We supply spraying equipment to contractors and dealers who serve growers with small, awkward fields.
We want a battery-powered six-rotor crop sprayer of 5 litres to sell under our customers' names.

1. Volume is 150 a year. The making cost should stay under €3,500, without batteries and charger.
2. It carries 5 L of spray (5 kg) and flies for 12 minutes on a charge.
3. It runs on two of the packs that our customers already own: 22.2 V, 16 Ah, 2 kg, 76 mm wide, 63 mm high and 188 to 195 mm long.
4. From 1.2 m above the crop it covers a strip 4 m wide in one pass, at 0.7 L/min or more.
5. Ready to fly, with batteries but no spray, it weighs at most 15 kg, so that one person can lift it.
6. With its rotors turning it is at most 1.8 m wide. For transport, one person without tools packs it down to 650 x 650 mm on the floor and 700 mm high.
7. Everything that touches chemicals comes off the flying part without tools, for washing or exchange. The machine must refuse to start unless that part is fully fastened.
8. An electrical fault in one rotor leaves the other five powered.
9. It lands fully loaded, level on grass, at twice its weight.
10. It works outdoors in sun, dust, drizzle and spray mist, to IP54.
11. The tank takes standard DIN 61 canister caps. Leftover spray must run into a can before anyone opens a part that holds residue.

## Design

## What the rotors must lift

I budget 9.0 kg for the machine and 4.0 kg for two packs. With 5 kg of spray that makes 18 kg, or 177 N. Hover therefore takes 29.4 N per rotor. I want nearly twice that for gusts and braking, so each rotor is sized for 56 N, and six give 336 N, 1.9 times the weight.

The other governing loads are:

- **Arm:** 56 N acts 320 mm from the fold, giving 17.9 N m.
- **Landing:** 2 x 177 / 4 = 88 N per leg.
- **Blade:** 19 g with its centre about 106 mm out at 6,200 rpm pulls 850 N.

## Main choices

| Question | Alternative | Chosen |
|---|---|---|
| Rotor size | 585 mm discs on a 1,214 mm motor circle fill the 1.8 m, but the folded arms end 34 mm above the floor | 508 mm discs on 1,060 mm: 1,568 mm wide, with arm ends at 111 mm |
| Arm fold | Swung level through 90°, the motors stand 383 mm from the centre, 835 mm across | Arms drop: about 571 x 550 mm |
| Holding the liquid module | Four thumb screws: slow, and any one can be left loose | Two pegs caught by one quarter-turn shaft |
| Tank | Blow moulding: costly tool for 150 a year | Rotational moulding |
| Arms, legs, booms and module frame | Carbon laminate: far stiffer, dearer | Phenolic laminate, for cost |

The last choice has a price, which I work out under the arms.

## Rotors and power

Each motor drives its propeller directly. Hover needs 1.25 x (4,500/6,200)² = 0.66 N m against 1.0 N m rated. Full thrust needs 1.25 N m at 6,200 rpm, or 812 W of the motor's 1,100 W. That exceeds the rated torque, so it is for short bursts. It also needs 40 V, which nearly empty packs won't give.

Two packs in series hold 44.4 x 16 = 710 Wh. Twelve minutes at 2,500 W take 500 Wh, or 70%. Full thrust draws 6 x 21 = 126 A, within the 150 A plugs. Each speed controller has its own 30 A fuse, and no fuse is common to all rotors.

## An arm that thrust holds open

The pivot lies 9 mm below the arm's axis. Thrust presses the upper part of the socket's butt against the root block, so the red latch on top carries only the arm's weight. With the stop force about 12.7 mm above the pin, the pin sees 17.9 / 0.0127 = 1.4 kN. In double shear a 4.96 mm pin takes 36 MPa. Bending is the tighter case, at up to 270 MPa. Soft 303 yields at about 240 MPa, so the pins are of hardened 17-4 PH stainless steel, which bears about 1,000 MPa.

The socket's butt is forked, so the motor leads bend between its ears and clear of the stop faces. Two rubber pads rub on the root's cheeks, so an unlatched arm sinks gently.

The arm tube is 20 x 18 mm. At the end of its spigot the moment is 56 x 272 = 15.2 N m and the stress 56 MPa, against roughly 100 MPa for phenolic tube. Stiffness is the weak side. With E near 7 GPa the motor rises about 20 mm at full thrust and 10 mm in hover. The rotors lean inward, and the 22 mm between discs shrinks to about 16 mm. Carbon tube of the same size fits the same seats if flight tests demand it.

## One knob for the liquid module

The module carries legs, tank, pump and booms. Two bronze pegs rise from its frame into the hub. A knob turns a shaft whose flats let the pegs pass. After a quarter turn its eccentrics have pressed the hub onto four rubber seats, which are then squeezed by 0.8 mm. The last degrees are concentric, so load can't turn the shaft back, and two sprung balls hold both ends. I estimate 0.2 N m at the knob, or 0.4 N m if the grease has gone, plus 0.1 N m for the balls.

Only the front peg places the hub lengthwise; the rear one stands in a slot. Three magnetic switches, one at the shaft and one at each peg, must agree before the motors arm.

## Getting 4 m from two nozzles

From 1.2 m, one 110° tip covers 2 x 1.2 x tan 55° = 3.4 m. Two tips 994 mm apart cover 4.4 m. That spacing is too wide for transport, so the booms swing forward along the legs. A sprung plunger pins each open boom, and a clip takes it when folded. Two 0.4 L/min tips give 0.8 L/min.

The drain cock hangs from the strainer through a window in the pump plate. It has 111 mm beneath it, and the tank empties there before the strainer is unscrewed.

## Legs

The legs splay 20° to a track of 460 mm. Even if the cross rails gave no help, 88 N at 140 mm puts 12.3 N m into the leg tube just below its head, or 46 MPa. The 4 mm frame plate does need the rails, which tie the legs together. Without them 88 N at 157 mm would bend each of its 48 mm strips with 13.9 N m, about 125 MPa beside the peg's hole.

## Pieces and processes at 150 a year

Cost rules out injection moulds, so most shapes come from stock or simple tools.

| Pieces | Material | Process and what it asks |
|---|---|---|
| Root blocks, sockets, motor blocks, clamps | aluminium 6061-T6 | milled: open pockets, rounded inner corners |
| Leg heads, drop stems | aluminium 6061-T6 | turned |
| Latch levers | aluminium 7075-T6 | milled |
| Hub plates, strips, end caps | aluminium 5052-H32 | laser-cut: flat |
| Arm, leg, rail and boom tubes | phenolic laminate | sawn, drilled in jigs |
| Module frame, deck, pump plate, receiver bridge | phenolic laminate | routed: flat |
| Tank | HDPE | rotationally moulded: 2.5 mm wall, rounded edges |
| Canopy, apron | ASA | vacuum-formed: draft, large radii |
| Lock pegs | phosphor bronze | turned |
| Pivot pins | stainless steel 17-4 PH | turned, then hardened |
| Blade bushes | stainless steel 303 | turned |
| Cradle, pack stops, hose guides | PA12 | sintered from powder, no tool |

Motors, blades, controllers, pump, nozzles, valves, plugs and hoses are bought.

## Leads, assembly and service

The main leads are sleeved and clamped in troughs on the hub's roof. Phase leads run inside the arms, with slack for the fold. They end in one keyed plug at the hub, reached through the hatch, and in bullet connectors under each motor, so either end comes apart without cutting.

The module is built first: frame, legs, tank, rails, pump plate and booms. Then the hub's floor takes root blocks, lock and electronics, and the roof closes it. Finished arms are plugged in and pinned. Deck, packs and canopy follow, and one thumb screw frees the canopy to change packs.

## Check against the brief

| Need | Verdict |
|---|---|
| 1. Cost | Not costed: a priced parts list must still show it under €3,500; phenolic laminate, stock tube, formed covers and a rotationally moulded tank serve it |
| 2. 5 L, 12 min | To be tested; 500 of 710 Wh at 18 kg, or about 550 at the 19.2 kg now estimated, and about 5.4 L of tank room estimated |
| 3. Packs | Open: the canopy needs pack edges rounded by 6 mm, and the sockets need QS8 plugs on the packs; the buyer has to confirm both, or canopy and sockets must change; the bay is 200 mm long, with foam to take up the difference |
| 4. Strip and flow | To be tested: 0.8 L/min by the tips' rating, if the pump holds their pressure; 4.4 m by geometry, before downwash |
| 5. 15 kg | To be tested: 13.0 kg budget, but a piece-by-piece estimate gives 14.2 kg, and the IP54 motors, outside plug and added drain cocks must share the 0.8 kg left |
| 6. Size | Met: 1,568 of 1,800 mm flying; about 571 x 550 x 603 of 650 x 650 x 700 mm packed |
| 7. Module off, safe start | Met in layout; switching points to be tested |
| 8. Rotor fault | Met in layout by separate fuses; a short-circuit test is to confirm it |
| 9. Landing | To be tested: the leg tubes see 46 MPa, or 51 MPa at 20 kg, against roughly 100 MPa, but the frame plate relies on the rails; landing on one skid first is harder still. The rails' share must be worked out for both, and the plate thickened if they carry too little |
| 10. IP54 | Hub, pump, sensors and lamps to be tested, with the controllers' heat in full sun; missed at the motors, whose windings are open and only varnished; motors rated to IP54 must replace them, and their heat in hover has to be tested |
| 11. Cap, draining | Cap met by a DIN 61 neck; tank and strainer drain first, through a hose with the module set above the can, and the suction hose falls all the way to the pump, since a loop below it would hang only 65 mm above the ground. Pump and suction hose still keep some spray, so draining is missed there and in the hoses behind the nozzles' anti-drip valves. All low points from the pump to the nozzles need drain cocks; whether pump and hoses run empty through them has to be tested |

These weak spots stay open:

- The arms flex, and their 56 MPa leaves out fatigue: a cycling test must clear the phenolic tube at the spigot's end, or carbon replaces it. The pivot pins need a load test.
- At 14.2 kg dry, the thrust margin falls to 1.8, and at 15 kg to 1.7. Weight must come off, or stronger motors go in.
- Nothing clips the folded arms and blades in place; only friction and their own weight hold them, so a strap or clips must be added.

One more bars flight: the only hard disconnection is a pack plug under the canopy; normal stopping is by the transmitter. The packs' series link needs a sealed, latching anti-spark plug that is fitted last and pulled first, from outside, so that the rotors are dead before anyone handles them. Where it sits, and how its heavy leads get there without a leak, has still to be worked out.

The model that follows still has the open motors and the single drain cock, but no outside plug and no strap or clips. I won't let it fly until the plug is in, nor be sold until all four are changed.

design.py (build123d, millimetres) builds the pieces and their assembly, and ends with product, the parts list, where each made piece names the folder of its shop programs. Its other words: bodies: what moves as one, the first standing still; joins: how the copies of a body hold; joints: a tree, each at 0 in the pose drawn; stops: copies that meet at the end of a range; followers: pushed along until they touch; springs: their two ends; cables: drawn only; order: each copy with the way it comes from, and how far; show: about six seconds of the product at work; slings: cloth or cord fast to two bodies; bends: pressed aside as the other moves; carries: the load of its use; yearly: how many are made in a year; spec: the ratings, loads, sizes and flows of such a product; drives: what moves each axis; tools: tool points with their payload; balances: it walks, flies, swims or balances. Part 1 of 4:

FILE: design.py
"""Six-rotor crop sprayer, 5 litre: a folding flying body locked onto a liquid module with its own legs."""
import math
from functools import cache

from build123d import *


X, Y, Z = Vector(1, 0, 0), Vector(0, 1, 0), Vector(0, 0, 1)
SIDES = (1, -1)
PITCH = {2: 0.4, 2.5: 0.45, 3: 0.5, 4: 0.7, 5: 0.8, 6: 1}
CLEAR = {2: 2.4, 2.5: 2.9, 3: 3.4, 4: 4.5, 5: 5.5}
LEAD = 0.5  # lead-in chamfer of bores and spigots
BOND = 0.1  # play of a bonded spigot
PRESS = 0.02  # interference of a dowel
DOWEL_D, DOWEL_L, DOWEL_DEPTH = 3, 6, 4  # two to a block: one places it in a reamed hole of the lower plate, the other clocks it in a slot
DOWEL_SLOT = (DOWEL_D + 1, DOWEL_D + 0.05)  # length and width
TAP_DEPTH = 7.5  # every machine screw goes in with thread locker
SLIM_PIN_HOLE, PIN_HOLE, PIVOT_HOLE = 2.6, 3.2, 4.1  # close on an M2.5, M3 or M4 that serves as a pin

# ---- hub
ARMS = 6
ARM_Z = 476
HUB_Z, HUB_PLATE, HUB_GAP = 460, 2, 24
FLOOR_Z = HUB_Z + HUB_PLATE
ROOF_Z = FLOOR_Z + HUB_GAP
HUB_TOP = ROOF_Z + HUB_PLATE
HUB_MID = FLOOR_Z + HUB_GAP / 2
HUB_APOTHEM, HUB_CORNER = 155, 170
EDGE_BREAK = 0.3  # on both sides of the plates' rims and of the hatch
HATCH = (108, 84, 58)  # half width, half length, half of the flat front; the board lifts out through it
REACH_W, REACH_R = 30, 134  # the hatch runs out over each motor plug, so that fingers reach it
STRIP_L, STRIP_H, STRIP_T = 135, 22, 2
TAPE_T = 1.5  # foam on both edges of each strip, squeezed to 1
STRIP_SCREWS = [(x, y) for x in (-62, 62) for y in (-5, 5)]

# ---- arm fold; x is measured outward from the pivot, z from the arm's axis
FOLD_R, FOLD_RANGE = 210, 90
PIVOT_D, PIVOT_Z, HEEL = 5, -9, 5
PIVOT_CLIP = (4, 9, 0.7)  # DIN 6799: groove, outside, thickness
ROOT_X, ROOT_W, ROOT_Z = (-64, 16), 30, (FLOOR_Z - ARM_Z, ROOF_Z - ARM_Z)
ROOT_WING, FORK_W = 16, 22
KEEPER_X, KEEPER_Z = -10, 19
ROOT_WAY_D, ROOT_WAY_Z, GROMMET_PRESS = 14, -1, 1.1
ROOT_SCREWS = [(x, y) for x in (-59, -47) for y in (-11, 11)]
ROOT_DOWELS = [(-59, s * 17.5) for s in SIDES]
TOE_L, TOE_W, TOE_H = 9, 14, 7  # the folded arm's stop, 12 from the pivot
DRAIN_X, DRAIN_D, FLOOR_DRAINS = -34, 4, [(0, s * 135) for s in SIDES]  # each shut by a rubber valve
SOCKET_END, SOCKET_W, SPIGOT_L = 18, FORK_W - 0.2, 30
BEND_X, BEND_W = 8, 12  # the socket's butt is forked: the leads bend at R 11.7 between its ears, clear of the stop faces
BRAKE_AT, BRAKE_D, BRAKE_T, BRAKE_POCKET = (0.5, 2.4), 7, 3, (8, 2.4)  # two rubber pads rub on the cheeks with 1.3 N m: the arm sinks gently and stays folded
WAY_D, LINER_WALL, LINER_PRESS, MOUTH_LINER_L = 10, 0.5, 0.3, 10  # lined cable ways through root, socket and motor block
PHASE_D, PHASES, LAMP_LEAD_D, LAMP_LEAD = 3.5, [(-2, 1.2), (2, 1.2), (0, -2.3)], 1.5, (2.8, -1.7)  # y and z of the leads in the arm
ARM_OD, ARM_ID = 20, 18
SLACK_X, SLACK_PITCH, SLACK_WAVES, SLACK_SWING = 52, 20, 11, 6  # the leads snake in the tube; the fold draws 14 of their 20 mm of slack
SINK_X, SINK_W, SINK_H, SINK_FINS, SINK_LANE = (-39, -11), 28, 11, 7, 12

# ---- arm latch
BASE_X, BASE_W, BASE_Z = (-2, 38), 18, (ARM_OD / 2, ARM_OD / 2 + 3)
LEVER_W, LEVER_TOP, LEVER_TIP, HOOK_DEPTH, HOOK_GAP = 10, 25, (66, 29), 3, 0.2
LATCH_X, LATCH_PIN_D, LATCH_RANGE = 24, 3, 7
LATCH_Z = KEEPER_Z - HOOK_DEPTH / 2  # level with the hook, so no load on the arm opens it
LUG_SLOT = LEVER_W + 0.2
STUD_X, STUD_D, STUD_L, STUD_SLOT = 11, 4, 20, (6, 4.4)
TUBE_SCREW_X = 32
LATCH_SPRING = dict(wire=0.7, outer=6.6, active_coils=5, free_length=14, fitted_length=BASE_Z[1] + STUD_L - LEVER_TOP)  # 12 N
GUARD_X, GUARD_Y, GUARD_D, GUARD_H, GUARD_R = (1, 35), -7, 2, 19, 12

# ---- motor head; x is measured outward from the motor's axis
MOTOR_R = 530
BLOCK, BLOCK_X, CAP_T = 25, (-49, 32), 2.5
TONGUE_X, TONGUE_GAP, TONGUE_R, TONGUE_SCREW_X, TUBE_END_X = -27, 17, 3, -42, -14
ARM_L = MOTOR_R + TUBE_END_X - FOLD_R - SOCKET_END - 0.5  # ends short of the seat's floor: the screw places the block
MOTOR_PCD = 25  # four M3 at 90 degrees
MOTOR_SCREWS = [(a * MOTOR_PCD / 8**0.5, b * MOTOR_PCD / 8**0.5) for a in SIDES for b in SIDES]
CAP_SCREWS = [(a, b) for a in (-8.5, 8.5) for b in (-8.5, 8.5)]
POCKET_X, POCKET_W, POCKET_DEPTH, POCKET_R = (-9, 30), 12, 18, 3.5  # holds the phases' connectors, and runs out under a window in the motor's base
BULLET_D, BULLET_X, BULLET_CUP, BULLET_PITCH, HEAD_PITCH = 4.4, (-3, 12), 3, 4.6, 3.6  # the leads lie in a square, in the pocket and in the way before it
BULLETS, LAMP_CORNER, BED_X = [(-1, 1), (1, 1), (-1, -1)], (1, -1), (4, 10)
OUTLET_X, OUTLET_T, OUTLET_LEADS = 19, 3, [(22.8, -2.3), (22.8, 2.3), (26.6, 0)]  # the motor's leads leave by a window in its base
LAMP_WAY_D, LAMP_WAY_L = 6, BLOCK - POCKET_DEPTH - 0.5
LAMP_PLUG_D, LAMP_PLUG_L, LAMP_NOSE = 4.4, 5, (3, 2, 1.8)
MOTOR_D, MOTOR_H, MOTOR_TEETH, MOTOR_POLES = 69, 34, 24, 28
BEARING_Z = (4, 18)  # two 688 bearings
HOUSING, HOUSING_WALL, HOUSING_ROOF = (42, 28, 24), 2, 5
HOUSING_SCREWS = [(x, z) for x in (-7.5, 7.5) for z in (-11.5, -20.5)]

# ---- propellers
PROP_D = 508
PROP_ANGLES = (86, 143, 35, 87, 148, 38)
PROP_HUB, PROP_HUB_R, PROP_FOOT, PROP_BOSS = (48, 20), 8, 5, 16
PROP_PILOT, PROP_SCREWS = 4, [(0, -6), (0, 6)]  # motor seat: 4 mm pilot, two M3 on a 12 mm circle
BLADE_X, BLADE_ROOT_W, BLADE_ROOT_T, BLADE_NECK, BLADE_STOW = 16, 15, 5, 14, 85
BLADE_EYE, BLADE_WASHER, WAVE_WASHER, WAVE_GAP = 6, (14, 6.2, 0.8), (12, 6.4, 0.5), 0.7  # each blade swings on a clamped bush, under a PTFE and a wave washer
BLADE_ROWS = [  # from the pivot, chord, twist, thickness, sweep
    (10, 13, 0, 4.5, 0), (22, 16, 7, 4.6, 0), (36, 27, 17, 4.4, -2), (52, 38, 20, 4, -4), (72, 41, 18, 3.6, -4), (97, 38, 14, 3.1, -3),
    (127, 34, 11, 2.6, -1.5), (157, 29, 9, 2.2, -0.5), (185, 24.5, 8, 1.9, 0.5), (208, 21, 7.3, 1.6, 1.2), (226, 18, 6.8, 1.4, 1.7), (PROP_D / 2 - BLADE_X, 15, 6.5, 1.2, 2)]

# ---- module lock
# Two eccentrics on a stainless shaft turn under the heads of two bronze pegs; eccentrics and hard-anodised bores are greased.
# They catch a body that stands 1 high. Drawing it down on its seats takes 0.2 N m at the knob, or 0.4 when dry, and the detents 0.1 more.
LOCK_D, LOCK_BORE, LOCK_RANGE, LOCK_FLAT, LOCK_FLAT_L = 8, 8.1, 90, 0.2, 15
CAM_THROW, CAM_DWELL = 1.4, 10  # the last degrees are concentric, so the load can't turn the shaft back
LOCK_Y = (-HUB_APOTHEM - 7, 116)
LOCK_CLIP = (6, 12, 0.7)
PEG_X, PEG_Y, PEG_D, PEG_L, PEG_FLANK = 7.5, 95, 14, 39.5, 20  # the head's underside, from the level
PEG_NECK, PEG_NECK_R, PEG_MAGNET = 6.6, 2, (4, 3)  # the magnet in each tip closes a Hall switch on the roof only within 2 of home
PEG_TIP, PEG_NOSE, PEG_SPIGOT, PEG_SLOT = 7, 5.5, (6.5, 3.5), 1.5  # the rear peg's bore is a slot, so only the front one places the hub lengthwise
LOCK_BLOCK_X, LOCK_BLOCK_Y, LOCK_SCREWS, LOCK_DOWELS = (-20, 20), (-12, 17), [(-17, 5), (17, 5)], [(-13, 11), (13, 11)]
DETENT_Y, DETENT_D, DIMPLE, DIMPLE_ANGLE = 12, 4, 1.8, 90
DETENT_X = LOCK_D / 2 - DIMPLE + DETENT_D / 2 / math.sin(math.radians(DIMPLE_ANGLE / 2))
DETENT_SEAT, DETENT_TAP = LOCK_BLOCK_X[1] - 5, 7
DETENT_SPRING = dict(wire=0.6, outer=4, active_coils=7, free_length=11.3, fitted_length=8.55)  # 11 N on each of two balls
MAGNET, MAGNET_Y, SENSOR = (3, 2), 66, (12, 12, 6)  # the shut shaft turns a magnet to a Hall switch
SHAFT_SEAL = (20, 7.6, 2)
KNOB_D, KNOB_T, KNOB_GAP, KNOB_SCREW, KNOB_FLAT, KNOB_INDEX = 22, 12, 0.2, 3.5, 3.5, 0.5
STOP_R, STOP_D, STOP_SLOT, STOP_ANGLE, STOP_DEPTH = 7.5, 2.5, 2.7, 45, 6

# ---- electrics and packs
BOARD, BOARD_R, BOARD_AT, BOARD_Z = (72, 104, 1.6), 3, (-44, 0), FLOOR_Z + 4
BOARD_SCREWS = [(x, y) for x in (-31, 31) for y in (-47, -5.5, 47)]
PACK_PADS, PACK_TURNS = [(-10, -43), (16, -43)], (-73, -66)  # plus and minus: the board's terminals, and y where their leads turn toward them
TERMINAL, TERMINAL_TAP, TERMINAL_HOLE = (10, 10, 13.5), 8, 1.5
TERMINAL_PINS = [(2.54 * (i - 1.5), 2.54 * (j - 1.5)) for i in range(4) for j in range(4)]
LUG_T, LUG_D, LUG_BARREL = 1.2, 9, (9, 18)
ESC_PADS = [(31.5, 5, 1), (31.5, 36, -1), (-31.5, 36, -1), (-31.5, 5, 1), (-31.5, -16, -1), (31.5, -16, -1)]  # each controller's socket, and the way that its plus lies along y
XT30, XT30_HOLE = dict(size=(10.2, 5.2), wall=0.5, pitch=5, pin=2, nose=5.5, live=4.5, dead=10), 1.8
MODULE_PAD, CONTROL_PAD, BACKUP_PAD = (22, -29), (14, -14), (-12, -13)
ESC, ESC_R = (28, 54, 16), 88
MOTOR_PLUG_D, MOTOR_PLUG_L, MOTOR_PLUG_Z, MOTOR_NOSE_D, MOTOR_NOSE_L = 12, 15, FLOOR_Z + 9, 9, 6
CONTROLLER, CONTROLLER_X, CUBE, DAMPER_T = (45, 95, 17), 32.5, (38, 38, 14), 3
RADIO, RADIO_R, RADIO_ANGLE = (30, 40, 12), 112, -30
WHIP_AT = (146, -38)
STANDOFF_D = 4.2  # the board's standoffs are self-clinching; their heads lie flush in the plate
GROMMET_AT, GROMMET_HOLE, MODULE_LEAD_D, PACK_LEAD_D = (-9, -64), 16, 5.5, 6
MAIN_LEAD_D = 7  # 8 AWG in a glass-fibre sleeve
DECK, DECK_Z, DECK_SCREWS = (160, 204, 3), HUB_TOP + 10, [(x, y) for x in (-86, 86) for y in (-81, 81)]
DECK_WAIST, DECK_EAR, CANOPY_PLAY = 70, 96, 0.8  # the deck's four ears key the canopy to within a degree
PAD = (76, 170, 2)
PACK, PACK_X, PACK_Z = (76, 190, 63), 42, DECK_Z + DECK[2] + PAD[2]
STRAP_Y, STRAP_W, STRAP_T = 56, 20, 1
PACK_STOP, PACK_STOP_Y, DIVIDER, DIVIDER_Y = (100, 6, 18), PACK[1] / 2, (7.8, 36), 30
PACK_STOP_SCREWS = [(0, DIVIDER_Y + 6), *[(s * 46, PACK_STOP_Y + PACK_STOP[1] / 2) for s in SIDES]]
BAY_L, DECK_TAIL_W = 200, 108  # takes packs to 195 long; foam on the rear stop presses them against the front one
BUFFER, BUFFER_X, BUFFER_RAMP = (42, 12, 12), 26, (10, 7)
QS8, QS8_X, QS8_Y = dict(size=(34, 15), wall=1.2, pitch=17, pin=8, nose=13, live=16, dead=15.5), 29, -112.5  # 24 between the plugs: each is pinched by its ends
CUP_D, CUP_L = 7, 7.5  # the sockets' solder cups
INNER_POLE_X, OUTER_POLE_X = [QS8_X + s * QS8["pitch"] / 2 for s in (-1, 1)]
LINK_D, LINK_Y = 4.6, -6.2  # 8 AWG in a thin shrunk sleeve; it joins the outer poles, and passes in front of the inner ones
CRADLE, CRADLE_FLOOR, CRADLE_GAP, CRADLE_SCREW_Y = (96, 19, 20), 1.5, (20, 10), 1
QS8_Z, TROUGH_H = HUB_TOP + CRADLE_FLOOR + CUP_L + QS8["dead"], CRADLE_FLOOR + MAIN_LEAD_D / 2
MAIN_X = [s * 25.5 for s in (-1, 1)]  # plus and minus leave the inner poles, as close together as the lock block's screws allow
TROUGH_X, TROUGH_L = (-5, 12), 19  # from the lead; two troughs carry the main leads on top of the roof and past the hatch's edge
LEAD_CLAMP_L, LEAD_CLAMP_H, LEAD_CLAMP_EAR, LEAD_SQUEEZE, LEAD_CLAMP_SCREW_X = 14, 4.5, 2.5, 0.5, 8
BRIDGE, BRIDGE_POST_L, BRIDGE_POST_Y, SLIM_POST_D = (186, 60, 2), 77, 24, 7
BRIDGE_Z = DECK_Z + DECK[2] + BRIDGE_POST_L
BRIDGE_WAY_Y, BRIDGE_WAY_D = 12, 6
RECEIVER_D, RECEIVER_H = 50, 14

# ---- canopy
SEAL_T, SEAL_W, SEAL_SQUEEZE = 4, 8, 1.3
CANOPY_Z = HUB_TOP + SEAL_T - SEAL_SQUEEZE
CANOPY_H, CANOPY_WALL, CANOPY_R, CANOPY_DRAFT = 101, 1.6, 36, 3
CANOPY_PLAN = (142, 127, 56)  # half width, half length, half of the flat front
BROW_Y, BROW_ANGLE = 48, 22
BUMP_X, BUMP_D, BUMP_H = 67, 82, 11
CROWN_D, CROWN_H, BUMP_BLEND = 26, 3, 3
CROWN_POST_D = 10
CROWN_POST_L = CANOPY_Z + CANOPY_H + CROWN_H - CANOPY_WALL - BRIDGE_Z - BRIDGE[2]

# ---- module frame and legs; leg stations are measured up the leg from the skid's axis
SEAT_D, SEAT_H, SEAT_FOOT, SEAT_EARS, SEATS = 18, 15, 2, 12.5, [(x, y) for x in (-68, 68) for y in (-103, 103)]
SEAT_SQUEEZE = 0.8  # the lock draws the hub down on its rubber seats with twice the body's weight
FRAME, WINDOW, FRAME_TOP = (216, 236, 4), (108, 140), HUB_Z - SEAT_H + SEAT_SQUEEZE
FRAME_Z = FRAME_TOP - FRAME[2]
SKID_X, SKID_OD, SKID_ID, SKID_L = 230, 18, 15, 514
SKID_Z = SKID_OD / 2
SPLAY, LEG_Y, LEG_OD, LEG_ID = 20, 70, 20, 18
LEG_S, LEG_PIN, LEG_SPIGOT, LEG_WAY_D = (13, 436), 11, 28, 12
LEG_REACH = (FRAME_Z - SKID_Z) / math.cos(math.radians(SPLAY))
HEAD_D, HEAD_SCREWS, HEAD_TAP = 22, (-5, 5), 9.5
FOOT_S = 4.5
RAIL_Z, RAIL_OD, RAIL_ID, RAIL_L = 191, 14, 12, 292
RAIL_PLUG_L = 14  # bonded in where a screw clamps the rail


def leg_x(z):
    """Where the legs stand at that height."""
    return SKID_X - (z - SKID_Z) * math.tan(math.radians(SPLAY))


# ---- leg clamps and booms; x is measured outward from the leg, z from the rail's axis
CLAMP_AT = leg_x(RAIL_Z)
CLAMP_X, CLAMP_H, CLAMP_T, CLAMP_GAP, CLAMP_TAP = (-50, 20), 34, 13, 0.6, 9.5
CLAMP_SCREWS = [(-22, 11), (13, 11), (-22, -12)]
BOOM_X, BOOM_RANGE = 194, 90
BOOM_DX = BOOM_X - CLAMP_AT
BRACKET_X, BRACKET_W, SHELF_T = -30, 14, 5
BOOM_Y = LEG_Y + CLAMP_T + BRACKET_W / 2
CLIP_T, CLIP_WALL, CLIP_MOUTH, CLIP_BASE, CLIP_FLOOR = 6, 2.2, 12.4, 3.5, 1.4
KNUCKLE_T, KNUCKLE_NECK, KNUCKLE_END, KNUCKLE_SPIGOT, KNUCKLE_PIN = 5.9, 8, 10, 20, 15
BOOM_PIVOT_D, BOOM_PIVOT_L = 5, 6
KNUCKLE_PLAY, BOOM_OVERRUN = 0.2, 1.2  # the tongue turns clear of its bracket's wall, and meets it just past the plunger's hole
PLUNGER_R, PLUNGER_EAR, PLUNGER_PIN, PLUNGER_H, PLUNGER_STROKE = 13, 6, 4, 11, 4.5  # stands behind the pivot, and pins the open boom to its bracket
NOZZLE_X, NOZZLE_DY = 497, -18
END_BLOCK, END_SCREWS = (22, 20, 30), (-6, 6)
BOOM_L = NOZZLE_X + END_BLOCK[0] / 2 - BOOM_X - KNUCKLE_END
STEM_D, STEM_L, STEM_STUD, STEM_RELIEF = 12, 45, 7.5, 1.5
HOLDER_T, HOLDER_W = 3, 18
HOLDER_Z = RAIL_Z - END_BLOCK[2] / 2 - STEM_L - HOLDER_T
G18 = 9.7  # G1/8 pipe thread
HOSE_OD, HOSE_ID, HOSE_GRIP = 10, 6.5, 10
HOSE_Z, HOSE_CREST = RAIL_Z + 30, {1: 249, -1: 236}
COLLAR_L, COLLAR_AT, HOSE_TIE_AT = 6, 63, 41  # from the hose's end
GUIDE_X, GUIDE_L, GUIDE_W, GUIDE_SCREWS = 244, 18, 10, [(-4.5, 17), (4.5, 17)]
SLIT = (-2.5, -1)
EYE_X, EYE_SCREW_X = 171, 160

# ---- tank
TANK_WALL, TANK_R, TANK_BLEND = 2.5, 5, 2.5
TANK_Z, TANK_L, TANK_W, TANK_KEEL, TANK_SLOPE = (208, 338), 240, 176, 86, 42
CHIN_Z, CHIN_SLOPE = 256, 14  # below this crease both ends lean in
WING_W, WING_L = 240, 96
EAR_W, EAR_L, EAR_T = 224, 24, 13
EAR_HOLE, EAR_SLEEVE, EAR_WASHER = 7.5, (6, 4.2), (12, 4.3, 1)  # each ear floats on a sleeve that takes its screw's force
TANK_POSTS = [(x, y) for x in (-100, 100) for y in (-108, 108)]
TANK_POST_D, TANK_POST_L = 8, FRAME_Z - TANK_Z[1] - EAR_WASHER[2]
HUMP_X, HUMP_Y, HUMP_Z = (45, 80), 85, 355
SADDLE_X, SADDLE_Y, SADDLE_Z, RIDGE_Y = 34, (-52, 35), 351, 46
TANK_DOTS, TANK_DOT = [(s * 56, -68, HUMP_Z) for s in SIDES], (4, 1)
SUMP, SUMP_Y, SUMP_Z, SUMP_HOLE = (44, 60), 28, 198, 14  # behind the pump, with a clear fall to the ground
TANK_HUMPS = [  # x, y, from and to z
    *[(xs, (-HUMP_Y, HUMP_Y), TANK_Z[1] - 10, HUMP_Z) for xs in (HUMP_X, (-HUMP_X[1], -HUMP_X[0]))], ((-SADDLE_X, SADDLE_X), SADDLE_Y, TANK_Z[1] - 10, SADDLE_Z),
    ((-HUMP_X[1], SADDLE_X), (RIDGE_Y, HUMP_Y), TANK_Z[1] - 10, HUMP_Z),
    ((-SUMP[0] / 2, SUMP[0] / 2), (SUMP_Y - SUMP[1] / 2, SUMP_Y + SUMP[1] / 2), TANK_Z[0] + 10, SUMP_Z)]
NECK_Y, NECK_D, NECK_BORE, NECK_HOLE, NECK_TOP = -158, 60, 46, 50, 344  # DIN 61 canister neck
SNOUT_W, SNOUT_Z, SNOUT_SLOPE = 68, (282, 309), 13  # opens into the tank at its full width, and its floor drains that way
TANK_CAP_D, TANK_CAP_H = 68, 36
WELD_BOSS_H = 6
BREATHER_AT, BREATHER_HOLE = (-16, 66, HUMP_Z), 10
MODULE_PLUG_AT, MODULE_PLUG_SCREWS, MODULE_PLUG_FOOT, MODULE_PLUG_H = (5, -68, TANK_Z[1] + WELD_BOSS_H), [(-15, 0, 0), (15, 0, 0)], 2, 16

# ---- pump plate, apron and spray line
PLATE_Z, PLATE_T = 143, 2
PLATE_POST_L, POST_SADDLE = RAIL_Z - RAIL_OD / 2 - PLATE_Z - PLATE_T, 1
PLATE_X, PLATE_Y = (-127, 104), (-100, 15)
DRAIN_WINDOW, DRAIN_RIM = 44, 12  # the drain cock hangs through it, and the strainer comes out through it
PLATE_POSTS = [(-107, -LEG_Y), (85, -LEG_Y), (32, LEG_Y)]
PUMP, PUMP_AT, PUMP_SCREWS = (64, 100, 58), (11, -50, PLATE_Z), [(x, y) for x in (-26, 26) for y in (-32, 20)]
PUMP_PORT_Z, PUMP_INLET_X, PUMP_OUTLET_Y, PUMP_AXIS_Z = -10, -12, 38, -37
FINDER, FINDER_AT, FINDER_SCREWS = (44, 17, 14), (79, -91, PLATE_Z), (-17, 17)
TEE_AT = (0, BOOM_Y, 168)
APRON, APRON_WALL, APRON_SLOPE = (200, 92, 18), 1.7, 20
APRON_AT = (12, -82, 214)  # set off to the right, clear of the flow meter's hose
APRON_SCREW_X, APRON_SCREW_Y = 88, (-9, -25)
NOTCH_X, NOTCH_L = (-68, 50), 30
METER_S, METER_D, METER_L, METER_INLET_ANGLE = 250, 18, 48, 25
METER_PORTS = (-12, 11, 8)  # inlet, outlet, bleed
VALVE_X, VALVE_RANGE = -21, 90


# ================================================================ features
LOW = (Align.CENTER, Align.CENTER, Align.MIN)


def sin(angle):
    return math.sin(math.radians(angle))


def cos(angle):
    return math.cos(math.radians(angle))


def tan(angle):
    return math.tan(math.radians(angle))


def both(size):
    return -size / 2, size / 2


def polar(r, angle, across=0):
    return r * cos(angle) - across * sin(angle), r * sin(angle) + across * cos(angle)


def at(point, up=Z):
    return Location(Plane(Vector(point), z_dir=up))


def block(xs, ys, zs, mode=Mode.ADD):
    with Locations((xs[0], ys[0], zs[0])):
        Box(xs[1] - xs[0], ys[1] - ys[0], zs[1] - zs[0], align=Align.MIN, mode=mode)


def boss(d, length, starts, along=Z, mode=Mode.ADD):
    with Locations(*[at(p, along) for p in starts]):
        Cylinder(d / 2, length, align=LOW, mode=mode)


def hole(d, depth, starts, along=Z, lead=0):
    boss(d, depth, starts, along, Mode.SUBTRACT)
    if lead:
        with Locations(*[at(p, along) for p in starts]):
            Cone(d / 2 + lead, d / 2, lead, align=LOW, mode=Mode.SUBTRACT)


def tapped(m, depth, starts, along=Z):
    """A blind thread, drilled two pitches deeper."""
    hole(m, depth, starts, along)
    hole(m - PITCH[m], depth + 2 * PITCH[m], starts, along)


def outline(points, plane=Plane.XY):
    """A polygon; a third number rounds that corner."""
    with BuildSketch(plane) as sketch:
        Polygon(*[p[:2] for p in points], align=None)
        for p in points:
            if len(p) > 2:
                fillet(sketch.vertices().sort_by_distance((p[0], p[1], 0))[0], p[2])
    return sketch.sketch


def rounded(w, h, r, plane=Plane.XY):
    with BuildSketch(plane) as sketch:
        RectangleRounded(w, h, r)
    return sketch.sketch


def turned(points, mode=Mode.ADD):
    """Revolves (radius, z) points about Z."""
    revolve(outline(points, Plane.XZ), Axis.Z, mode=mode)


def mirrored(piece):
    with BuildPart() as part:
        add(piece)
        mirror(about=Plane.XZ, mode=Mode.REPLACE)
    return part.part


def make_tube(od, bore, length):
    with BuildPart() as part:
        boss(od, length, [(0, 0, 0)])
        hole(bore, length, [(0, 0, 0)])
    return part.part


def make_liner(way_d, length):
    return make_tube(way_d + LINER_PRESS, way_d - 2 * LINER_WALL, length)


def make_spring(wire, outer, fitted_length, **_):
    return make_tube(outer, outer - 2 * wire, fitted_length)


def make_post(d, length, m, depth):
    with BuildPart() as part:
        turned([(0, 0), (d / 2 - LEAD, 0), (d / 2, LEAD), (d / 2, length - LEAD), (d / 2 - LEAD, length), (0, length)])
        tapped(m, depth, [(0, 0, 0)])
        tapped(m, depth, [(0, 0, length)], -Z)
    return part.part


# ================================================================ standard parts
def make_button_screw(m, length):
    """ISO 7380."""
    head, high, key = {2.5: (4.7, 1.4, 1.5), 3: (5.7, 1.65, 2), 4: (7.6, 2.2, 2.5), 5: (9.5, 2.75, 3)}[m]
    with BuildPart() as part:
        with BuildSketch(Plane.XZ):
            with BuildLine():
                Polyline((0.24 * head, high), (0, high), (0, -length), (0.38 * m, -length), (m / 2, 0.12 * m - length), (m / 2, 0), (head / 2, 0), (head / 2, 0.15 * high))
                RadiusArc((head / 2, 0.15 * high), (0.24 * head, high), -0.55 * head)
            make_face()
        revolve(axis=Axis.Z)
        with BuildSketch(Plane.XY.offset(high)):
            RegularPolygon(key / 2, 6, major_radius=False)
        extrude(amount=-0.6 * high, mode=Mode.SUBTRACT)
    return part.part


def make_cap_screw(m, length):
    """ISO 4762."""
    head, key = {2: (3.8, 1.5), 3: (5.5, 2.5)}[m]
    with BuildPart() as part:
        turned([(0, -length), (0.38 * m, -length), (m / 2, 0.12 * m - length), (m / 2, 0), (head / 2, 0), (head / 2, 0.9 * m), (0.45 * head, m), (0, m)])
        with BuildSketch(Plane.XY.offset(m)):
            RegularPolygon(key / 2, 6, major_radius=False)
        extrude(amount=-0.55 * m, mode=Mode.SUBTRACT)
    return part.part


SUNK_D = {3: 6.72, 4: 8.96}  # ISO 10642


def make_sunk_screw(m, length):
    with BuildPart() as part:
        turned([(0, -length), (0.4 * m, -length), (m / 2, 0.1 * m - length), (m / 2, (m - SUNK_D[m]) / 2), (SUNK_D[m] / 2, 0), (0, 0)])
        with BuildSketch():
            RegularPolygon((m + 1) / 4, 6, major_radius=False)
        extrude(amount=-0.44 * m, mode=Mode.SUBTRACT)
    return part.part


def make_shoulder_screw(d, length, m, thread_l):
    head = 1.75 * m + 1.75
    with BuildPart() as part:
        turned([(0, -thread_l), (m / 2, -thread_l), (m / 2, 0), (d / 2, 0), (d / 2, length), (head / 2, length), (head / 2, length + m - 0.4), (head / 2 - 0.4, length + m), (0, length + m)])
        with BuildSketch(Plane.XY.offset(length + m)):
            RegularPolygon((m + 1) / 4, 6, major_radius=False)
        extrude(amount=-2, mode=Mode.SUBTRACT)
    return part.part


def make_set_screw(m, length):
    """ISO 4026."""
    with BuildPart() as part:
        turned([(0, -length), (0.38 * m, -length), (m / 2, 0.12 * m - length), (m / 2, 0), (0, 0)])
        with BuildSketch():
            RegularPolygon(m / 4, 6, major_radius=False)
        extrude(amount=-0.39 * length, mode=Mode.SUBTRACT)
    return part.part


def make_lock_nut(m):
    """ISO 10511."""
    flats = {3: 5.5, 4: 7}[m]
    with BuildPart() as part:
        with BuildSketch():
            RegularPolygon(flats / 2, 6, major_radius=False)
        extrude(amount=0.8 * m)
        turned([(0, 0.8 * m), (0.47 * flats, 0.8 * m), (0.4 * flats, m + 1), (0, m + 1)])
        hole(m, m + 1, [(0, 0, 0)])
    return part.part


def make_spacer(length):
    """Hexagon, tapped through M3."""
    with BuildPart() as part:
        with BuildSketch():
            RegularPolygon(2.75, 6, major_radius=False)
        extrude(amount=length)
        hole(3, length, [(0, 0, 0)])
    return part.part


TAPPING_PILOT, TAPPING_CLEAR = 1.7, 2.5


def make_tapping_screw(length):
    with BuildPart() as part:
        turned([(0, -length), (0.2, -length), (1.1, 1.76 - length), (1.1, 0), (2.1, 0), (2.1, 1.06), (1.4, 1.83), (0, 1.83)])
        block(both(2.2), both(0.5), (1, 2), Mode.SUBTRACT)
        block(both(0.5), both(2.2), (1, 2), Mode.SUBTRACT)
    return part.part


def make_dowel(d, length):
    """ISO 2338."""
    with BuildPart() as part:
        boss(d, length, [(0, 0, 0)])
        chamfer(part.edges().filter_by(GeomType.CIRCLE), d / 10)
    return part.part


def make_e_clip(groove, outside, thick):
    """DIN 6799, open toward +y."""
    with BuildPart() as part:
        with BuildSketch():
            Circle(outside / 2)
            Circle(groove / 2, mode=Mode.SUBTRACT)
            Rectangle(0.84 * groove, outside, align=(Align.CENTER, Align.MIN), mode=Mode.SUBTRACT)
        extrude(amount=thick)
    return part.part


def make_ball():
    with BuildPart() as part:
        Sphere(DETENT_D / 2)
    return part.part


def make_thumb_screw(head_d, head_h, collar_d, collar_h, length):
    """M4 with a fluted head."""
    with BuildPart() as part:
        turned([(0, -length), (1.5, -length), (2, 0.5 - length), (2, 0), (collar_d / 2, 0), (collar_d / 2, collar_h), (head_d / 2, collar_h + 0.5), (head_d / 2, collar_h + head_h - 1), (head_d / 2 - 1, collar_h + head_h), (0, collar_h + head_h)])
        hole(1.4, head_h, [(*polar(head_d / 2 + 0.2, 30 * k), collar_h + 0.5) for k in range(12)])
    return part.part


# ================================================================ hub
def hub_outline():
    across = (HUB_APOTHEM - HUB_CORNER * cos(30)) / sin(30)
    return outline([(*polar(HUB_CORNER, 60 * k, s * across), 2) for k in range(ARMS) for s in (-1, 1)])


ROOT_HOLES = [polar(FOLD_R + x, 60 * k, y) for k in range(ARMS) for x, y in ROOT_SCREWS]
LOCK_HOLES = [(x, y + s * PEG_Y) for s in (-1, 1) for x, y in LOCK_SCREWS]
PEGS = [(PEG_X, -PEG_Y), (PEG_X, PEG_Y)]
LEAD_CLAMP_Y = (CRADLE[1] + LEAD_CLAMP_L) / 2 + 0.5
CRADLE_SCREWS = [(0, CRADLE_SCREW_Y), *[(s * (MAIN_X[1] + LEAD_CLAMP_SCREW_X), LEAD_CLAMP_Y) for s in SIDES]]
SOCKET_HOLES = [(x, QS8_Y + y) for x, y in CRADLE_SCREWS]
DOWELS = [polar(FOLD_R + x, 60 * k, y) for k in range(ARMS) for x, y in ROOT_DOWELS] + [(x, y + s * PEG_Y) for s in (-1, 1) for x, y in LOCK_DOWELS]
CLOCKING_DOWELS, PLACING_DOWELS = DOWELS[0::2], DOWELS[1::2]


def on_board(x, y, z=BOARD_Z + BOARD[2]):
    return BOARD_AT[0] + x, BOARD_AT[1] + y, z


BOARD_STANDOFFS = [on_board(x, y)[:2] for x, y in BOARD_SCREWS]


def hub_plate():
    with BuildPart() as part:
        extrude(hub_outline(), HUB_PLATE, dir=Z)
        chamfer(part.edges().filter_by(Plane.XY), EDGE_BREAK)
    return part.part


def dowel_slot(k):
    """Points at that block's other dowel, so the distance between the two may stray."""
    place, other = Vector(CLOCKING_DOWELS[k]), Vector(PLACING_DOWELS[k])
    with BuildSketch(Plane(place, x_dir=other - place, z_dir=Z)) as sketch:
        SlotOverall(*DOWEL_SLOT)
    return sketch.sketch


def make_lower_plate():
    with BuildPart() as part:
        add(hub_plate())
        hole(CLEAR[3], HUB_PLATE, ROOT_HOLES + LOCK_HOLES)
        hole(PEG_D + 0.5, HUB_PLATE, PEGS)
        hole(STANDOFF_D, HUB_PLATE, BOARD_STANDOFFS)
        hole(DOWEL_D + PRESS, HUB_PLATE, PLACING_DOWELS)
        for k in range(len(CLOCKING_DOWELS)):
            extrude(dowel_slot(k), HUB_PLATE, dir=Z, mode=Mode.SUBTRACT)
        hole(GROMMET_HOLE, HUB_PLATE, [GROMMET_AT])
        hole(DRAIN_D, HUB_PLATE, [WHIP_AT, *FLOOR_DRAINS])
    return part.part


def make_upper_plate():
    a, b, flat = HATCH
    with BuildPart() as part:
        add(hub_plate())
        hole(CLEAR[3], HUB_PLATE, ROOT_HOLES + LOCK_HOLES + SOCKET_HOLES + DECK_SCREWS)
        with BuildSketch():
            Polygon((a, 0), (flat, b), (-flat, b), (-a, 0), (-flat, -b), (flat, -b), align=None)
            with PolarLocations(REACH_R / 2, ARMS):
                RectangleRounded(REACH_R, REACH_W, 10)
        extrude(amount=HUB_PLATE, mode=Mode.SUBTRACT)
    return part.part


def make_edge_strip():
    with BuildPart() as part:
        extrude(rounded(STRIP_L, STRIP_H, 1), STRIP_T)
        hole(CLEAR[2.5], STRIP_T, STRIP_SCREWS)
    return part.part


def make_front_strip():
    """Carries the lock shaft; the ends of its curved slot stop the knob."""
    slack = math.degrees((STOP_SLOT - STOP_D) / 2 / STOP_R)
    with BuildPart() as part:
        add(make_edge_strip())
        hole(LOCK_D + 0.3, STRIP_T, [(0, 0)])
        with BuildSketch():
            with BuildLine(mode=Mode.PRIVATE):
                arc = CenterArc((0, 0), STOP_R, STOP_ANGLE + slack, LOCK_RANGE - 2 * slack)
            SlotArc(arc, STOP_SLOT)
        extrude(amount=STRIP_T, mode=Mode.SUBTRACT)
    return part.part


def make_strip_seal():
    with BuildPart() as part:
        block(both(STRIP_L), (STRIP_H / 2, STRIP_H / 2 + TAPE_T), (0, STRIP_T))
    return part.part


def make_drain_valve():
    """Its slit lips let water out and none in."""
    with BuildPart() as part:
        turned([(0, -1.5), (3, -1.5), (3.5, 0), ((DRAIN_D + LINER_PRESS) / 2, 0), ((DRAIN_D + LINER_PRESS) / 2, HUB_PLATE), (1, HUB_PLATE), (1, -1), (0, -1)])
    return part.part


def dowel_holes(points, z):
    hole(DOWEL_D - PRESS, DOWEL_DEPTH + 1.5, [(x, y, z) for x, y in points])


def wing_holes():
    """Start and direction of the strips' threads in a root block."""
    found = []
    for x, z in STRIP_SCREWS:
        side = math.copysign(1, x)
        px, py = polar(HUB_APOTHEM - STRIP_T, 30 * side, -x)
        found.append(((px - FOLD_R, py, HUB_MID - ARM_Z + z), (*polar(-1, 30 * side), 0)))
    return found


def root_plan():
    corner = (HUB_APOTHEM - STRIP_T - ROOT_W / 2 * sin(30)) / cos(30) - FOLD_R
    tip = corner - ROOT_WING * sin(30), ROOT_W / 2 + ROOT_WING * cos(30)
    half = [(ROOT_X[1], ROOT_W / 2, 1), (corner, ROOT_W / 2, 5.5), (*tip, 1), (ROOT_X[0], tip[1] - (tip[0] - ROOT_X[0]) * tan(30), 2)]
    return outline(half + [(x, -y, r) for x, y, r in reversed(half)], Plane.XY.offset(ROOT_Z[0]))


def toe_plan():
    with BuildSketch(Plane.XY.offset(ROOT_Z[0])) as sketch:
        with Locations((-HEEL - TOE_L / 2, 0)):
            RectangleRounded(TOE_L, TOE_W, 1)
    return sketch.sketch


def make_root_block():
    with BuildPart() as part:
        extrude(root_plan(), KEEPER_Z - ROOT_Z[0], dir=Z)
        block((ROOT_X[0], KEEPER_X), both(3 * ROOT_W), (ROOT_Z[1], KEEPER_Z), Mode.SUBTRACT)
        block((-HEEL, ROOT_X[1]), both(FORK_W), (ROOT_Z[0], KEEPER_Z), Mode.SUBTRACT)
        chamfer([e for e in part.edges().filter_by(Axis.Z).group_by(Axis.X)[-1] if abs(e.center().Y) < FORK_W / 2 + 0.1], LEAD)
        extrude(toe_plan(), TOE_H, dir=-Z)
        dowel_holes(ROOT_DOWELS, ROOT_Z[0])
        hole(ROOT_WAY_D, -HEEL - ROOT_X[0], [(ROOT_X[0], 0, ROOT_WAY_Z)], X)
        hole(PIVOT_D, ROOT_W, [(0, -ROOT_W / 2, PIVOT_Z)], Y, LEAD)
        hole(DRAIN_D, ROOT_WAY_Z - ROOT_Z[0], [(DRAIN_X, 0, ROOT_Z[0])])
        tapped(3, TAP_DEPTH, [(x, y, ROOT_Z[0]) for x, y in ROOT_SCREWS])
        tapped(3, TAP_DEPTH, [(x, y, ROOT_Z[1]) for x, y in ROOT_SCREWS], -Z)
        for start, along in wing_holes():
            tapped(2.5, TAP_DEPTH, [start], along)
    return part.part


def make_root_grommet():
    """Seals the root's way and takes the fold's pull off the motor plug; its slit is left out."""
    start = -HEEL - MOUTH_LINER_L
    with BuildPart() as part:
        boss(ROOT_WAY_D + GROMMET_PRESS, MOUTH_LINER_L, [(start, 0, ROOT_WAY_Z)], X)
        hole(PHASE_D, MOUTH_LINER_L, [(start, y, z) for y, z in PHASES], X)
        hole(LAMP_LEAD_D, MOUTH_LINER_L, [(start, *LAMP_LEAD)], X)
    return part.part


def make_heat_sink():
    pitch = (SINK_X[1] - SINK_X[0] - 1.6) / (SINK_FINS - 1)
    with BuildPart() as part:
        block(SINK_X, both(SINK_W), (0, 2.5))
        with Locations((sum(SINK_X) / 2, 0, 0)):
            with GridLocations(pitch, (SINK_W + SINK_LANE) / 2, SINK_FINS, 2):
                Box(1.6, (SINK_W - SINK_LANE) / 2, SINK_H, align=LOW)
    return part.part


# ================================================================ module lock
def lock_block_body():
    length = LOCK_BLOCK_Y[1] - LOCK_BLOCK_Y[0]
    with BuildPart() as part:
        extrude(lock_block_plan(), HUB_GAP, dir=Z)
        hole(LOCK_BORE, length, [(0, LOCK_BLOCK_Y[0], 0)], Y, LEAD)
        dowel_holes(LOCK_DOWELS, -HUB_GAP / 2)
        for s in SIDES:
            tapped(3, TAP_DEPTH, [(x, y, s * HUB_GAP / 2) for x, y in LOCK_SCREWS], -s * Z)
    return part.part


def make_lock_block():
    with BuildPart() as part:
        add(lock_block_body())
        hole(PEG_D, HUB_GAP, [(PEG_X, 0, -HUB_GAP / 2)], Z, LEAD)
        for x, way_in in zip(LOCK_BLOCK_X, (X, -X)):
            hole(5, DETENT_TAP, [(x, DETENT_Y, 0)], way_in)
            hole(5 - PITCH[5], abs(x), [(x, DETENT_Y, 0)], way_in)
    return part.part


def peg_slot():
    with BuildSketch(Plane.XY.offset(-HUB_GAP / 2)) as sketch:
        with Locations((PEG_X, 0)):
            SlotCenterToCenter(PEG_SLOT, PEG_D, rotation=90)
    return sketch.sketch


def make_rear_lock_block():
    with BuildPart() as part:
        add(lock_block_body())
        extrude(peg_slot(), HUB_GAP, dir=Z, mode=Mode.SUBTRACT)
        chamfer(part.faces().sort_by(Axis.Z)[0].inner_wires().sort_by(SortBy.LENGTH)[-1].edges(), LEAD)
    return part.part


def lock_block_plan():
    (x0, x1), (y0, y1) = LOCK_BLOCK_X, LOCK_BLOCK_Y
    return outline([(x0, y0, 1), (x1, y0, 1), (x1, y1, 1), (x0, y1, 1)], Plane.XY.offset(-HUB_GAP / 2))


LOCK_GROOVE = PEG_Y + LOCK_BLOCK_Y[1] + 0.1
LOCK_FLATS = [(y, LOCK_FLAT_L, LOCK_FLAT) for _, y in PEGS] + [(-HUB_APOTHEM - KNOB_GAP - KNOB_SCREW, 4, KNOB_FLAT)]
MAGNET_DEPTH, PEG_POCKET = MAGNET[1] + 0.4, PEG_MAGNET[1] + 0.2
CAM_R, CAM_ANGLE = LOCK_D / 2 - CAM_THROW, PEG_FLANK + CAM_DWELL - 90  # the angle is that of the eccentrics' high point


def lock_shaft_profile():
    r, (a, b) = (LOCK_D - 0.05) / 2, LOCK_Y
    return [(r - LEAD, a), (r, a + LEAD), (r, b - LEAD), (r - LEAD, b)]


def cam_relief(z):
    """What an eccentric lacks of the round shaft, from its high point to the flat."""
    start, end = CAM_ANGLE, CAM_ANGLE + 120
    x, y = polar(CAM_THROW, CAM_ANGLE)
    with BuildSketch(Plane.XY.offset(z)) as sketch:
        with Locations((x, y)):
            Polygon((0, 0), *[polar(2 * LOCK_D, angle) for angle in (start, (start + end) / 2, end)], align=None)
            Circle(CAM_R, mode=Mode.SUBTRACT)
    return sketch.sketch


def make_lock_shaft():
    """Along Z, which lies along the aircraft's y. Locked, its flats face down (+Y); a quarter turn brings them to the pegs. An eccentric rises from each flat."""
    with BuildPart() as part:
        turned([(0, LOCK_Y[0]), *lock_shaft_profile(), (0, LOCK_Y[1])])
        groove, width = LOCK_CLIP[0] / 2, LOCK_CLIP[2] + 0.1
        turned([(groove, LOCK_GROOVE), (LOCK_D, LOCK_GROOVE), (LOCK_D, LOCK_GROOVE + width), (groove, LOCK_GROOVE + width)], Mode.SUBTRACT)
        for middle, length, height in LOCK_FLATS:
            block(both(LOCK_D), (height, LOCK_D), (middle - length / 2, middle + length / 2), Mode.SUBTRACT)
        for _, middle in PEGS:
            extrude(cam_relief(middle - LOCK_FLAT_L / 2), LOCK_FLAT_L, dir=Z, mode=Mode.SUBTRACT)
        with Locations(*[at(way * (LOCK_D / 2 - DIMPLE) + Z * (DETENT_Y - PEG_Y), way) for way in (X, Y, -X, -Y)]):
            Cone(0, DIMPLE * tan(DIMPLE_ANGLE / 2), DIMPLE, align=LOW, mode=Mode.SUBTRACT)
        hole(MAGNET[0] + BOND, MAGNET_DEPTH, [(0, LOCK_D / 2, MAGNET_Y)], -Y)
    return part.part


def knob_profile():
    return [(KNOB_D / 2 - LEAD, 0), (KNOB_D / 2, LEAD), (KNOB_D / 2, KNOB_T - 1.5), (KNOB_D / 2 - 1.5, KNOB_T)]


KNOB_BORE = -LOCK_Y[0] - HUB_APOTHEM


def make_lock_knob():
    """Its engraved index stands upright when the module is locked. Its rim is knurled."""
    with BuildPart() as part:
        turned([(0, 0), *knob_profile(), (0, KNOB_T)])
        hole(LOCK_D, KNOB_BORE, [(0, 0, 0)], Z, LEAD)
        hole(STOP_D - PRESS, STOP_DEPTH + 1.5, [(*polar(STOP_R, STOP_ANGLE), 0)])
        hole(3, KNOB_D / 2, [(0, -KNOB_D / 2, KNOB_SCREW)], Y)
        extrude(outline([(0, KNOB_T - KNOB_INDEX), (KNOB_INDEX, KNOB_T), (-KNOB_INDEX, KNOB_T)], Plane.XZ), KNOB_D / 2, both=True, mode=Mode.SUBTRACT)
    return part.part


PEG_GROOVE_Z = HUB_MID - FRAME_TOP


def peg_profile():
    """Spigot, foot, taper, neck, the head's underside, which touches the shut shaft, a short land and the coned nose."""
    r, neck, spigot, deep = (PEG_D - 0.1) / 2, PEG_NECK / 2, (PEG_SPIGOT[0] - 0.05) / 2, PEG_SPIGOT[1]
    flank = lambda radius: (radius, PEG_GROOVE_Z + LOCK_D / 2 / cos(PEG_FLANK) - (PEG_X - radius) * tan(PEG_FLANK))
    return [(spigot - LEAD, -deep), (spigot, LEAD - deep), (spigot, 0), (r, 0), (r, 1), (neck, PEG_GROOVE_Z - 2), (*flank(neck), PEG_NECK_R), flank(r), (r, PEG_L - PEG_NOSE), (PEG_TIP / 2, PEG_L)]


def make_lock_peg():
    """Only the land bears in the bore, so a body that is lifted askew can't jam. The shaft's eccentric draws it up by its head."""
    with BuildPart() as part:
        turned([(0, -PEG_SPIGOT[1]), *peg_profile(), (0, PEG_L)])
        tapped(4, HEAD_TAP, [(0, 0, -PEG_SPIGOT[1])])
        hole(PEG_MAGNET[0] + BOND, PEG_POCKET, [(0, 0, PEG_L)], -Z)
    return part.part


def make_seat():
    """Rubber buffer on an oval steel foot."""
    with BuildPart() as part:
        turned([(0, 0), (SEAT_D / 2, 0), (SEAT_D / 2, SEAT_H, 1.5), (0, SEAT_H)])
        with BuildSketch():
            Ellipse(SEAT_EARS + 5, SEAT_D / 2 + 1)
        extrude(amount=SEAT_FOOT)
        hole(CLEAR[3], SEAT_FOOT, [(s * SEAT_EARS, 0) for s in SIDES])
    return part.part


# ================================================================ arm
def side_plane(width):
    """For side outlines in (x, z) that are extruded toward +y."""
    return Plane.XZ.offset(width / 2)


def socket_side(nose=0):
    """The heel is as far from the pivot as the butt, so it meets the root's toe after a quarter turn."""
    bottom, top = PIVOT_Z - HEEL, ARM_OD / 2
    return outline([(-HEEL, bottom, HEEL + 0.5), (SOCKET_END + nose, bottom), (SOCKET_END + nose, top), (-HEEL, top)], side_plane(SOCKET_W))


BRAKES = [(BRAKE_AT[0], s * (SOCKET_W / 2 - BRAKE_POCKET[1]), BRAKE_AT[1]) for s in SIDES]

def make_arm_socket():
    with BuildPart() as part:
        extrude(socket_side(), SOCKET_W, dir=Y)
        boss(ARM_ID - BOND, SPIGOT_L, [(SOCKET_END, 0, 0)], X)
        chamfer(part.edges().filter_by(GeomType.CIRCLE).sort_by(Axis.X)[-1], LEAD)
        hole(WAY_D, HEEL + SOCKET_END + SPIGOT_L, [(-HEEL, 0, 0)], X)
        hole(PIVOT_D, SOCKET_W, [(0, -SOCKET_W / 2, PIVOT_Z)], Y, LEAD)
        hole(3, ARM_OD / 2, [(STUD_X, 0, 0), (TUBE_SCREW_X, 0, 0)])
        block((-HEEL, BEND_X), both(BEND_W), (PIVOT_Z - HEEL, ARM_OD / 2), Mode.SUBTRACT)
        for floor, s in zip(BRAKES, SIDES):
            hole(*BRAKE_POCKET, [floor], s * Y)
    return part.part


def make_fold_brake():
    with BuildPart() as part:
        boss(BRAKE_D, BRAKE_T, [(0, 0, 0)])
        chamfer(part.edges().sort_by(Axis.Z)[-1], LEAD)
    return part.part


PIVOT_GROOVE = ROOT_W + 0.3


def pivot_profile():
    r, end = (PIVOT_D - 0.04) / 2, PIVOT_GROOVE + 2.2
    return [(3.5, -1.5), (4, -1), (4, 0), (r, 0), (r, end - LEAD), (r - LEAD, end)]


def make_pivot_pin():
    profile, groove, width = pivot_profile(), PIVOT_CLIP[0] / 2, PIVOT_CLIP[2] + 0.1
    with BuildPart() as part:
        turned([(0, profile[0][1]), *profile, (0, profile[-1][1])])
        turned([(groove, PIVOT_GROOVE), (PIVOT_D, PIVOT_GROOVE), (PIVOT_D, PIVOT_GROOVE + width), (groove, PIVOT_GROOVE + width)], Mode.SUBTRACT)
    return part.part


ARM_PINS = [(TUBE_SCREW_X - SOCKET_END, PIN_HOLE), (MOTOR_R + TONGUE_SCREW_X - FOLD_R - SOCKET_END, SLIM_PIN_HOLE)]


def make_arm_tube():
    with BuildPart() as part:
        boss(ARM_OD, ARM_L, [(0, 0, 0)], X)
        hole(ARM_ID, ARM_L, [(0, 0, 0)], X)
        for x, d in ARM_PINS:
            hole(d, ARM_OD, [(x, 0, 0)])
    return part.part


def latch_base_side():
    (x0, x1), (z0, z1), top = BASE_X, BASE_Z, LATCH_Z + 4
    return outline([(x0, z0), (x1, z0), (x1, z1), (LATCH_X + 4.5, z1, 3.2), (LATCH_X + 4.5, top, 4), (LATCH_X - 4.5, top, 4), (LATCH_X - 4.5, z1, 3.2), (x0, z1)], side_plane(BASE_W))


GUARD_HOLES = [(x, GUARD_Y, BASE_Z[1]) for x in GUARD_X]


def make_latch_base():
    thick = BASE_Z[1] - BASE_Z[0]
    with BuildPart() as part:
        extrude(latch_base_side(), BASE_W, dir=Y)
        block(BASE_X, both(LUG_SLOT), (BASE_Z[1], LATCH_Z + 5), Mode.SUBTRACT)
        hole(LATCH_PIN_D - PRESS, BASE_W, [(LATCH_X, -BASE_W / 2, LATCH_Z)], Y, 0.3)
        hole(PIN_HOLE, thick, [(STUD_X, 0, BASE_Z[1])], -Z)
        hole(CLEAR[3], thick, [(TUBE_SCREW_X, 0, BASE_Z[1])], -Z, (SUNK_D[3] - CLEAR[3]) / 2)
        hole(GUARD_D + 0.05, thick, GUARD_HOLES, -Z)
    return part.part


def lever_side():
    """Pressed down, the tail meets the base's end; the sloped nose rides over the keeper as the arm is raised."""
    heel = LATCH_Z - (LATCH_Z - BASE_Z[1]) * cos(LATCH_RANGE) + (BASE_X[1] - LATCH_X) * sin(LATCH_RANGE)
    hook, low, (tip_x, tip_z) = KEEPER_X - HOOK_GAP, KEEPER_Z - HOOK_DEPTH, LEVER_TIP
    body = outline([(hook - 2, low), (hook, low), (hook, KEEPER_Z), (STUD_X + 3, KEEPER_Z, 4), (STUD_X + 7, heel, 4), (BASE_X[1] + 4, heel, 4), (tip_x, tip_z - 3.5, 1.5), (tip_x, tip_z, 1.5),
                    (LATCH_X + 12, LEVER_TOP, 20), (hook - 6, LEVER_TOP, 2), (hook - 6, low + 4.5, 1)], Plane.XY)
    with BuildSketch(side_plane(LEVER_W)) as sketch:
        add(body)
        with Locations((hook + 1.6, KEEPER_Z)):
            Circle(1.6, mode=Mode.SUBTRACT)
    return sketch.sketch


def stud_slot():
    """Longer toward the hook, for the lever's swing."""
    with BuildSketch(Plane.XY.offset(LEVER_TOP)) as sketch:
        with Locations((STUD_X - 0.5, 0)):
            SlotOverall(*STUD_SLOT)
    return sketch.sketch


def make_latch_lever():
    with BuildPart() as part:
        extrude(lever_side(), LEVER_W, dir=Y)
        hole(LATCH_PIN_D + 0.05, LEVER_W, [(LATCH_X, -LEVER_W / 2, LATCH_Z)], Y, 0.3)
        extrude(stud_slot(), LEVER_TOP, dir=-Z, mode=Mode.SUBTRACT)
    return part.part


def make_latch_guard():
    span = GUARD_X[1] - GUARD_X[0]
    with BuildPart() as part:
        with BuildLine(Plane.XZ):
            FilletPolyline((0, 0), (0, GUARD_H), (span, GUARD_H), (span, 0), radius=GUARD_R)
        with BuildSketch():
            Circle(GUARD_D / 2)
        sweep()
    return part.part


def make_motor_block():
    half, gap, (x0, x1) = BLOCK / 2, TONGUE_GAP / 2, BLOCK_X
    with BuildPart() as part:
        block(BLOCK_X, both(BLOCK), both(BLOCK))
        hole(ARM_OD + 0.05, TUBE_END_X - x0, [(x0, 0, 0)], X, LEAD)
        hole(WAY_D, x1 - x0, [(x0, 0, 0)], X)
        extrude(outline([(x0, -gap), (TONGUE_X, -gap, TONGUE_R), (TONGUE_X, gap, TONGUE_R), (x0, gap)], side_plane(BLOCK)), BLOCK, dir=Y, mode=Mode.SUBTRACT)
        hole(2.5, half, [(TONGUE_SCREW_X, 0, 0)])
        hole(CLEAR[3], BLOCK, [(x, y, -half) for x, y in MOTOR_SCREWS])
        hole(LAMP_WAY_D, half, [(0, 0, -half)])
        extrude(pocket_plan(POCKET_X[0], half), POCKET_DEPTH, dir=-Z, mode=Mode.SUBTRACT)
        tapped(2.5, TAP_DEPTH, [(x1, y, z) for y, z in CAP_SCREWS], -X)
    return part.part


def pocket_plan(start, z):
    with BuildSketch(Plane.XY.offset(z)) as sketch:
        with Locations(((start + POCKET_X[1]) / 2, 0)):
            RectangleRounded(POCKET_X[1] - start, POCKET_W, POCKET_R)
    return sketch.sketch


def make_phase_connector():
    """Pin and socket, each soldered on its lead, mated and sleeved: one piece."""
    with BuildPart() as part:
        boss(BULLET_D, BULLET_X[1] - BULLET_X[0], [(BULLET_X[0], 0, 0)], X)
        for x, way_in in zip(BULLET_X, (X, -X)):
            hole(PHASE_D, BULLET_CUP, [(x, 0, 0)], way_in)
    return part.part


def make_connector_bed():
    """A bead of hot-melt resin keeps the connectors from chafing in the pocket; it is warmed and peeled off when a motor is changed."""
    with BuildPart() as part:
        block(BED_X, both(POCKET_W), both(2 * POCKET_DEPTH - BLOCK))
        hole(BULLET_D + BOND / 2, BED_X[1], [(0, y * BULLET_PITCH / 2, z * BULLET_PITCH / 2) for y, z in BULLETS], X)
    return part.part


def make_phase_grommet():
    """Shuts the pocket where the motor's base doesn't, and grips the motor's leads; it stretches over their pins."""
    with BuildPart() as part:
        extrude(pocket_plan(OUTLET_X - POCKET_R, 0), OUTLET_T, dir=Z)
        hole(PHASE_D, OUTLET_T, OUTLET_LEADS)
    return part.part


def make_lamp_plug():
    with BuildPart() as part:
        boss(LAMP_PLUG_D, LAMP_PLUG_L, [(0, 0, 0)])
        chamfer(part.edges().sort_by(Axis.Z)[-1], LEAD)
        extrude(keyed(LAMP_NOSE), LAMP_NOSE[2], dir=-Z)
    return part.part


def lamp_socket(z):
    extrude(keyed(LAMP_NOSE, PRESS).moved(Pos(0, 0, z)), LAMP_NOSE[2], dir=-Z, mode=Mode.SUBTRACT)


def make_end_cap():
    with BuildPart() as part:
        extrude(rounded(BLOCK, BLOCK, 1), CAP_T)
        hole(CLEAR[2.5], CAP_T, CAP_SCREWS)
    return part.part


def housing_plan(inset=0):
    return rounded(HOUSING[0] - 2 * inset, HOUSING[1] - 2 * inset, 3.2 if inset else 1.5, Plane.XY.offset(-HOUSING[2]))


def make_lamp_housing():
    with BuildPart() as part:
        extrude(housing_plan(), HOUSING[2])
        extrude(housing_plan(HOUSING_WALL), HOUSING[2] - HOUSING_ROOF, mode=Mode.SUBTRACT)
        hole(CLEAR[3], HOUSING_ROOF, MOTOR_SCREWS, -Z)
        hole(LAMP_WAY_D, HOUSING_ROOF, [(0, 0, 0)], -Z)
        hole(CLEAR[2.5], HOUSING_WALL, [(x, -HOUSING[1] / 2, z) for x, z in HOUSING_SCREWS], Y)
    return part.part


SIDE_LAMP_Y, SIDE_LAMP_TOP = HOUSING_WALL - HOUSING[1] / 2, -8.8


def make_side_lamp():
    with BuildPart() as part:
        block(both(26), (SIDE_LAMP_Y, 8), (-HOUSING[2], SIDE_LAMP_TOP))
        hole(2.5, 6, [(x, SIDE_LAMP_Y, z) for x, z in HOUSING_SCREWS], Y)
        lamp_socket(SIDE_LAMP_TOP)
    return part.part


def make_lamp():
    with BuildPart() as part:
        extrude(rounded(11, 20, 2), -2.5)
        lamp_socket(0)
    return part.part


# ================================================================ motor (bought) and propeller
def stator_teeth():
    with BuildSketch(Plane.XY.offset(9)) as sketch:
        Circle(19)
        with PolarLocations(24, MOTOR_TEETH):
            Rectangle(12, 2.6)
        with PolarLocations(30.2, MOTOR_TEETH):
            Rectangle(1.3, 6)
        Circle(11, mode=Mode.SUBTRACT)
    return sketch.sketch
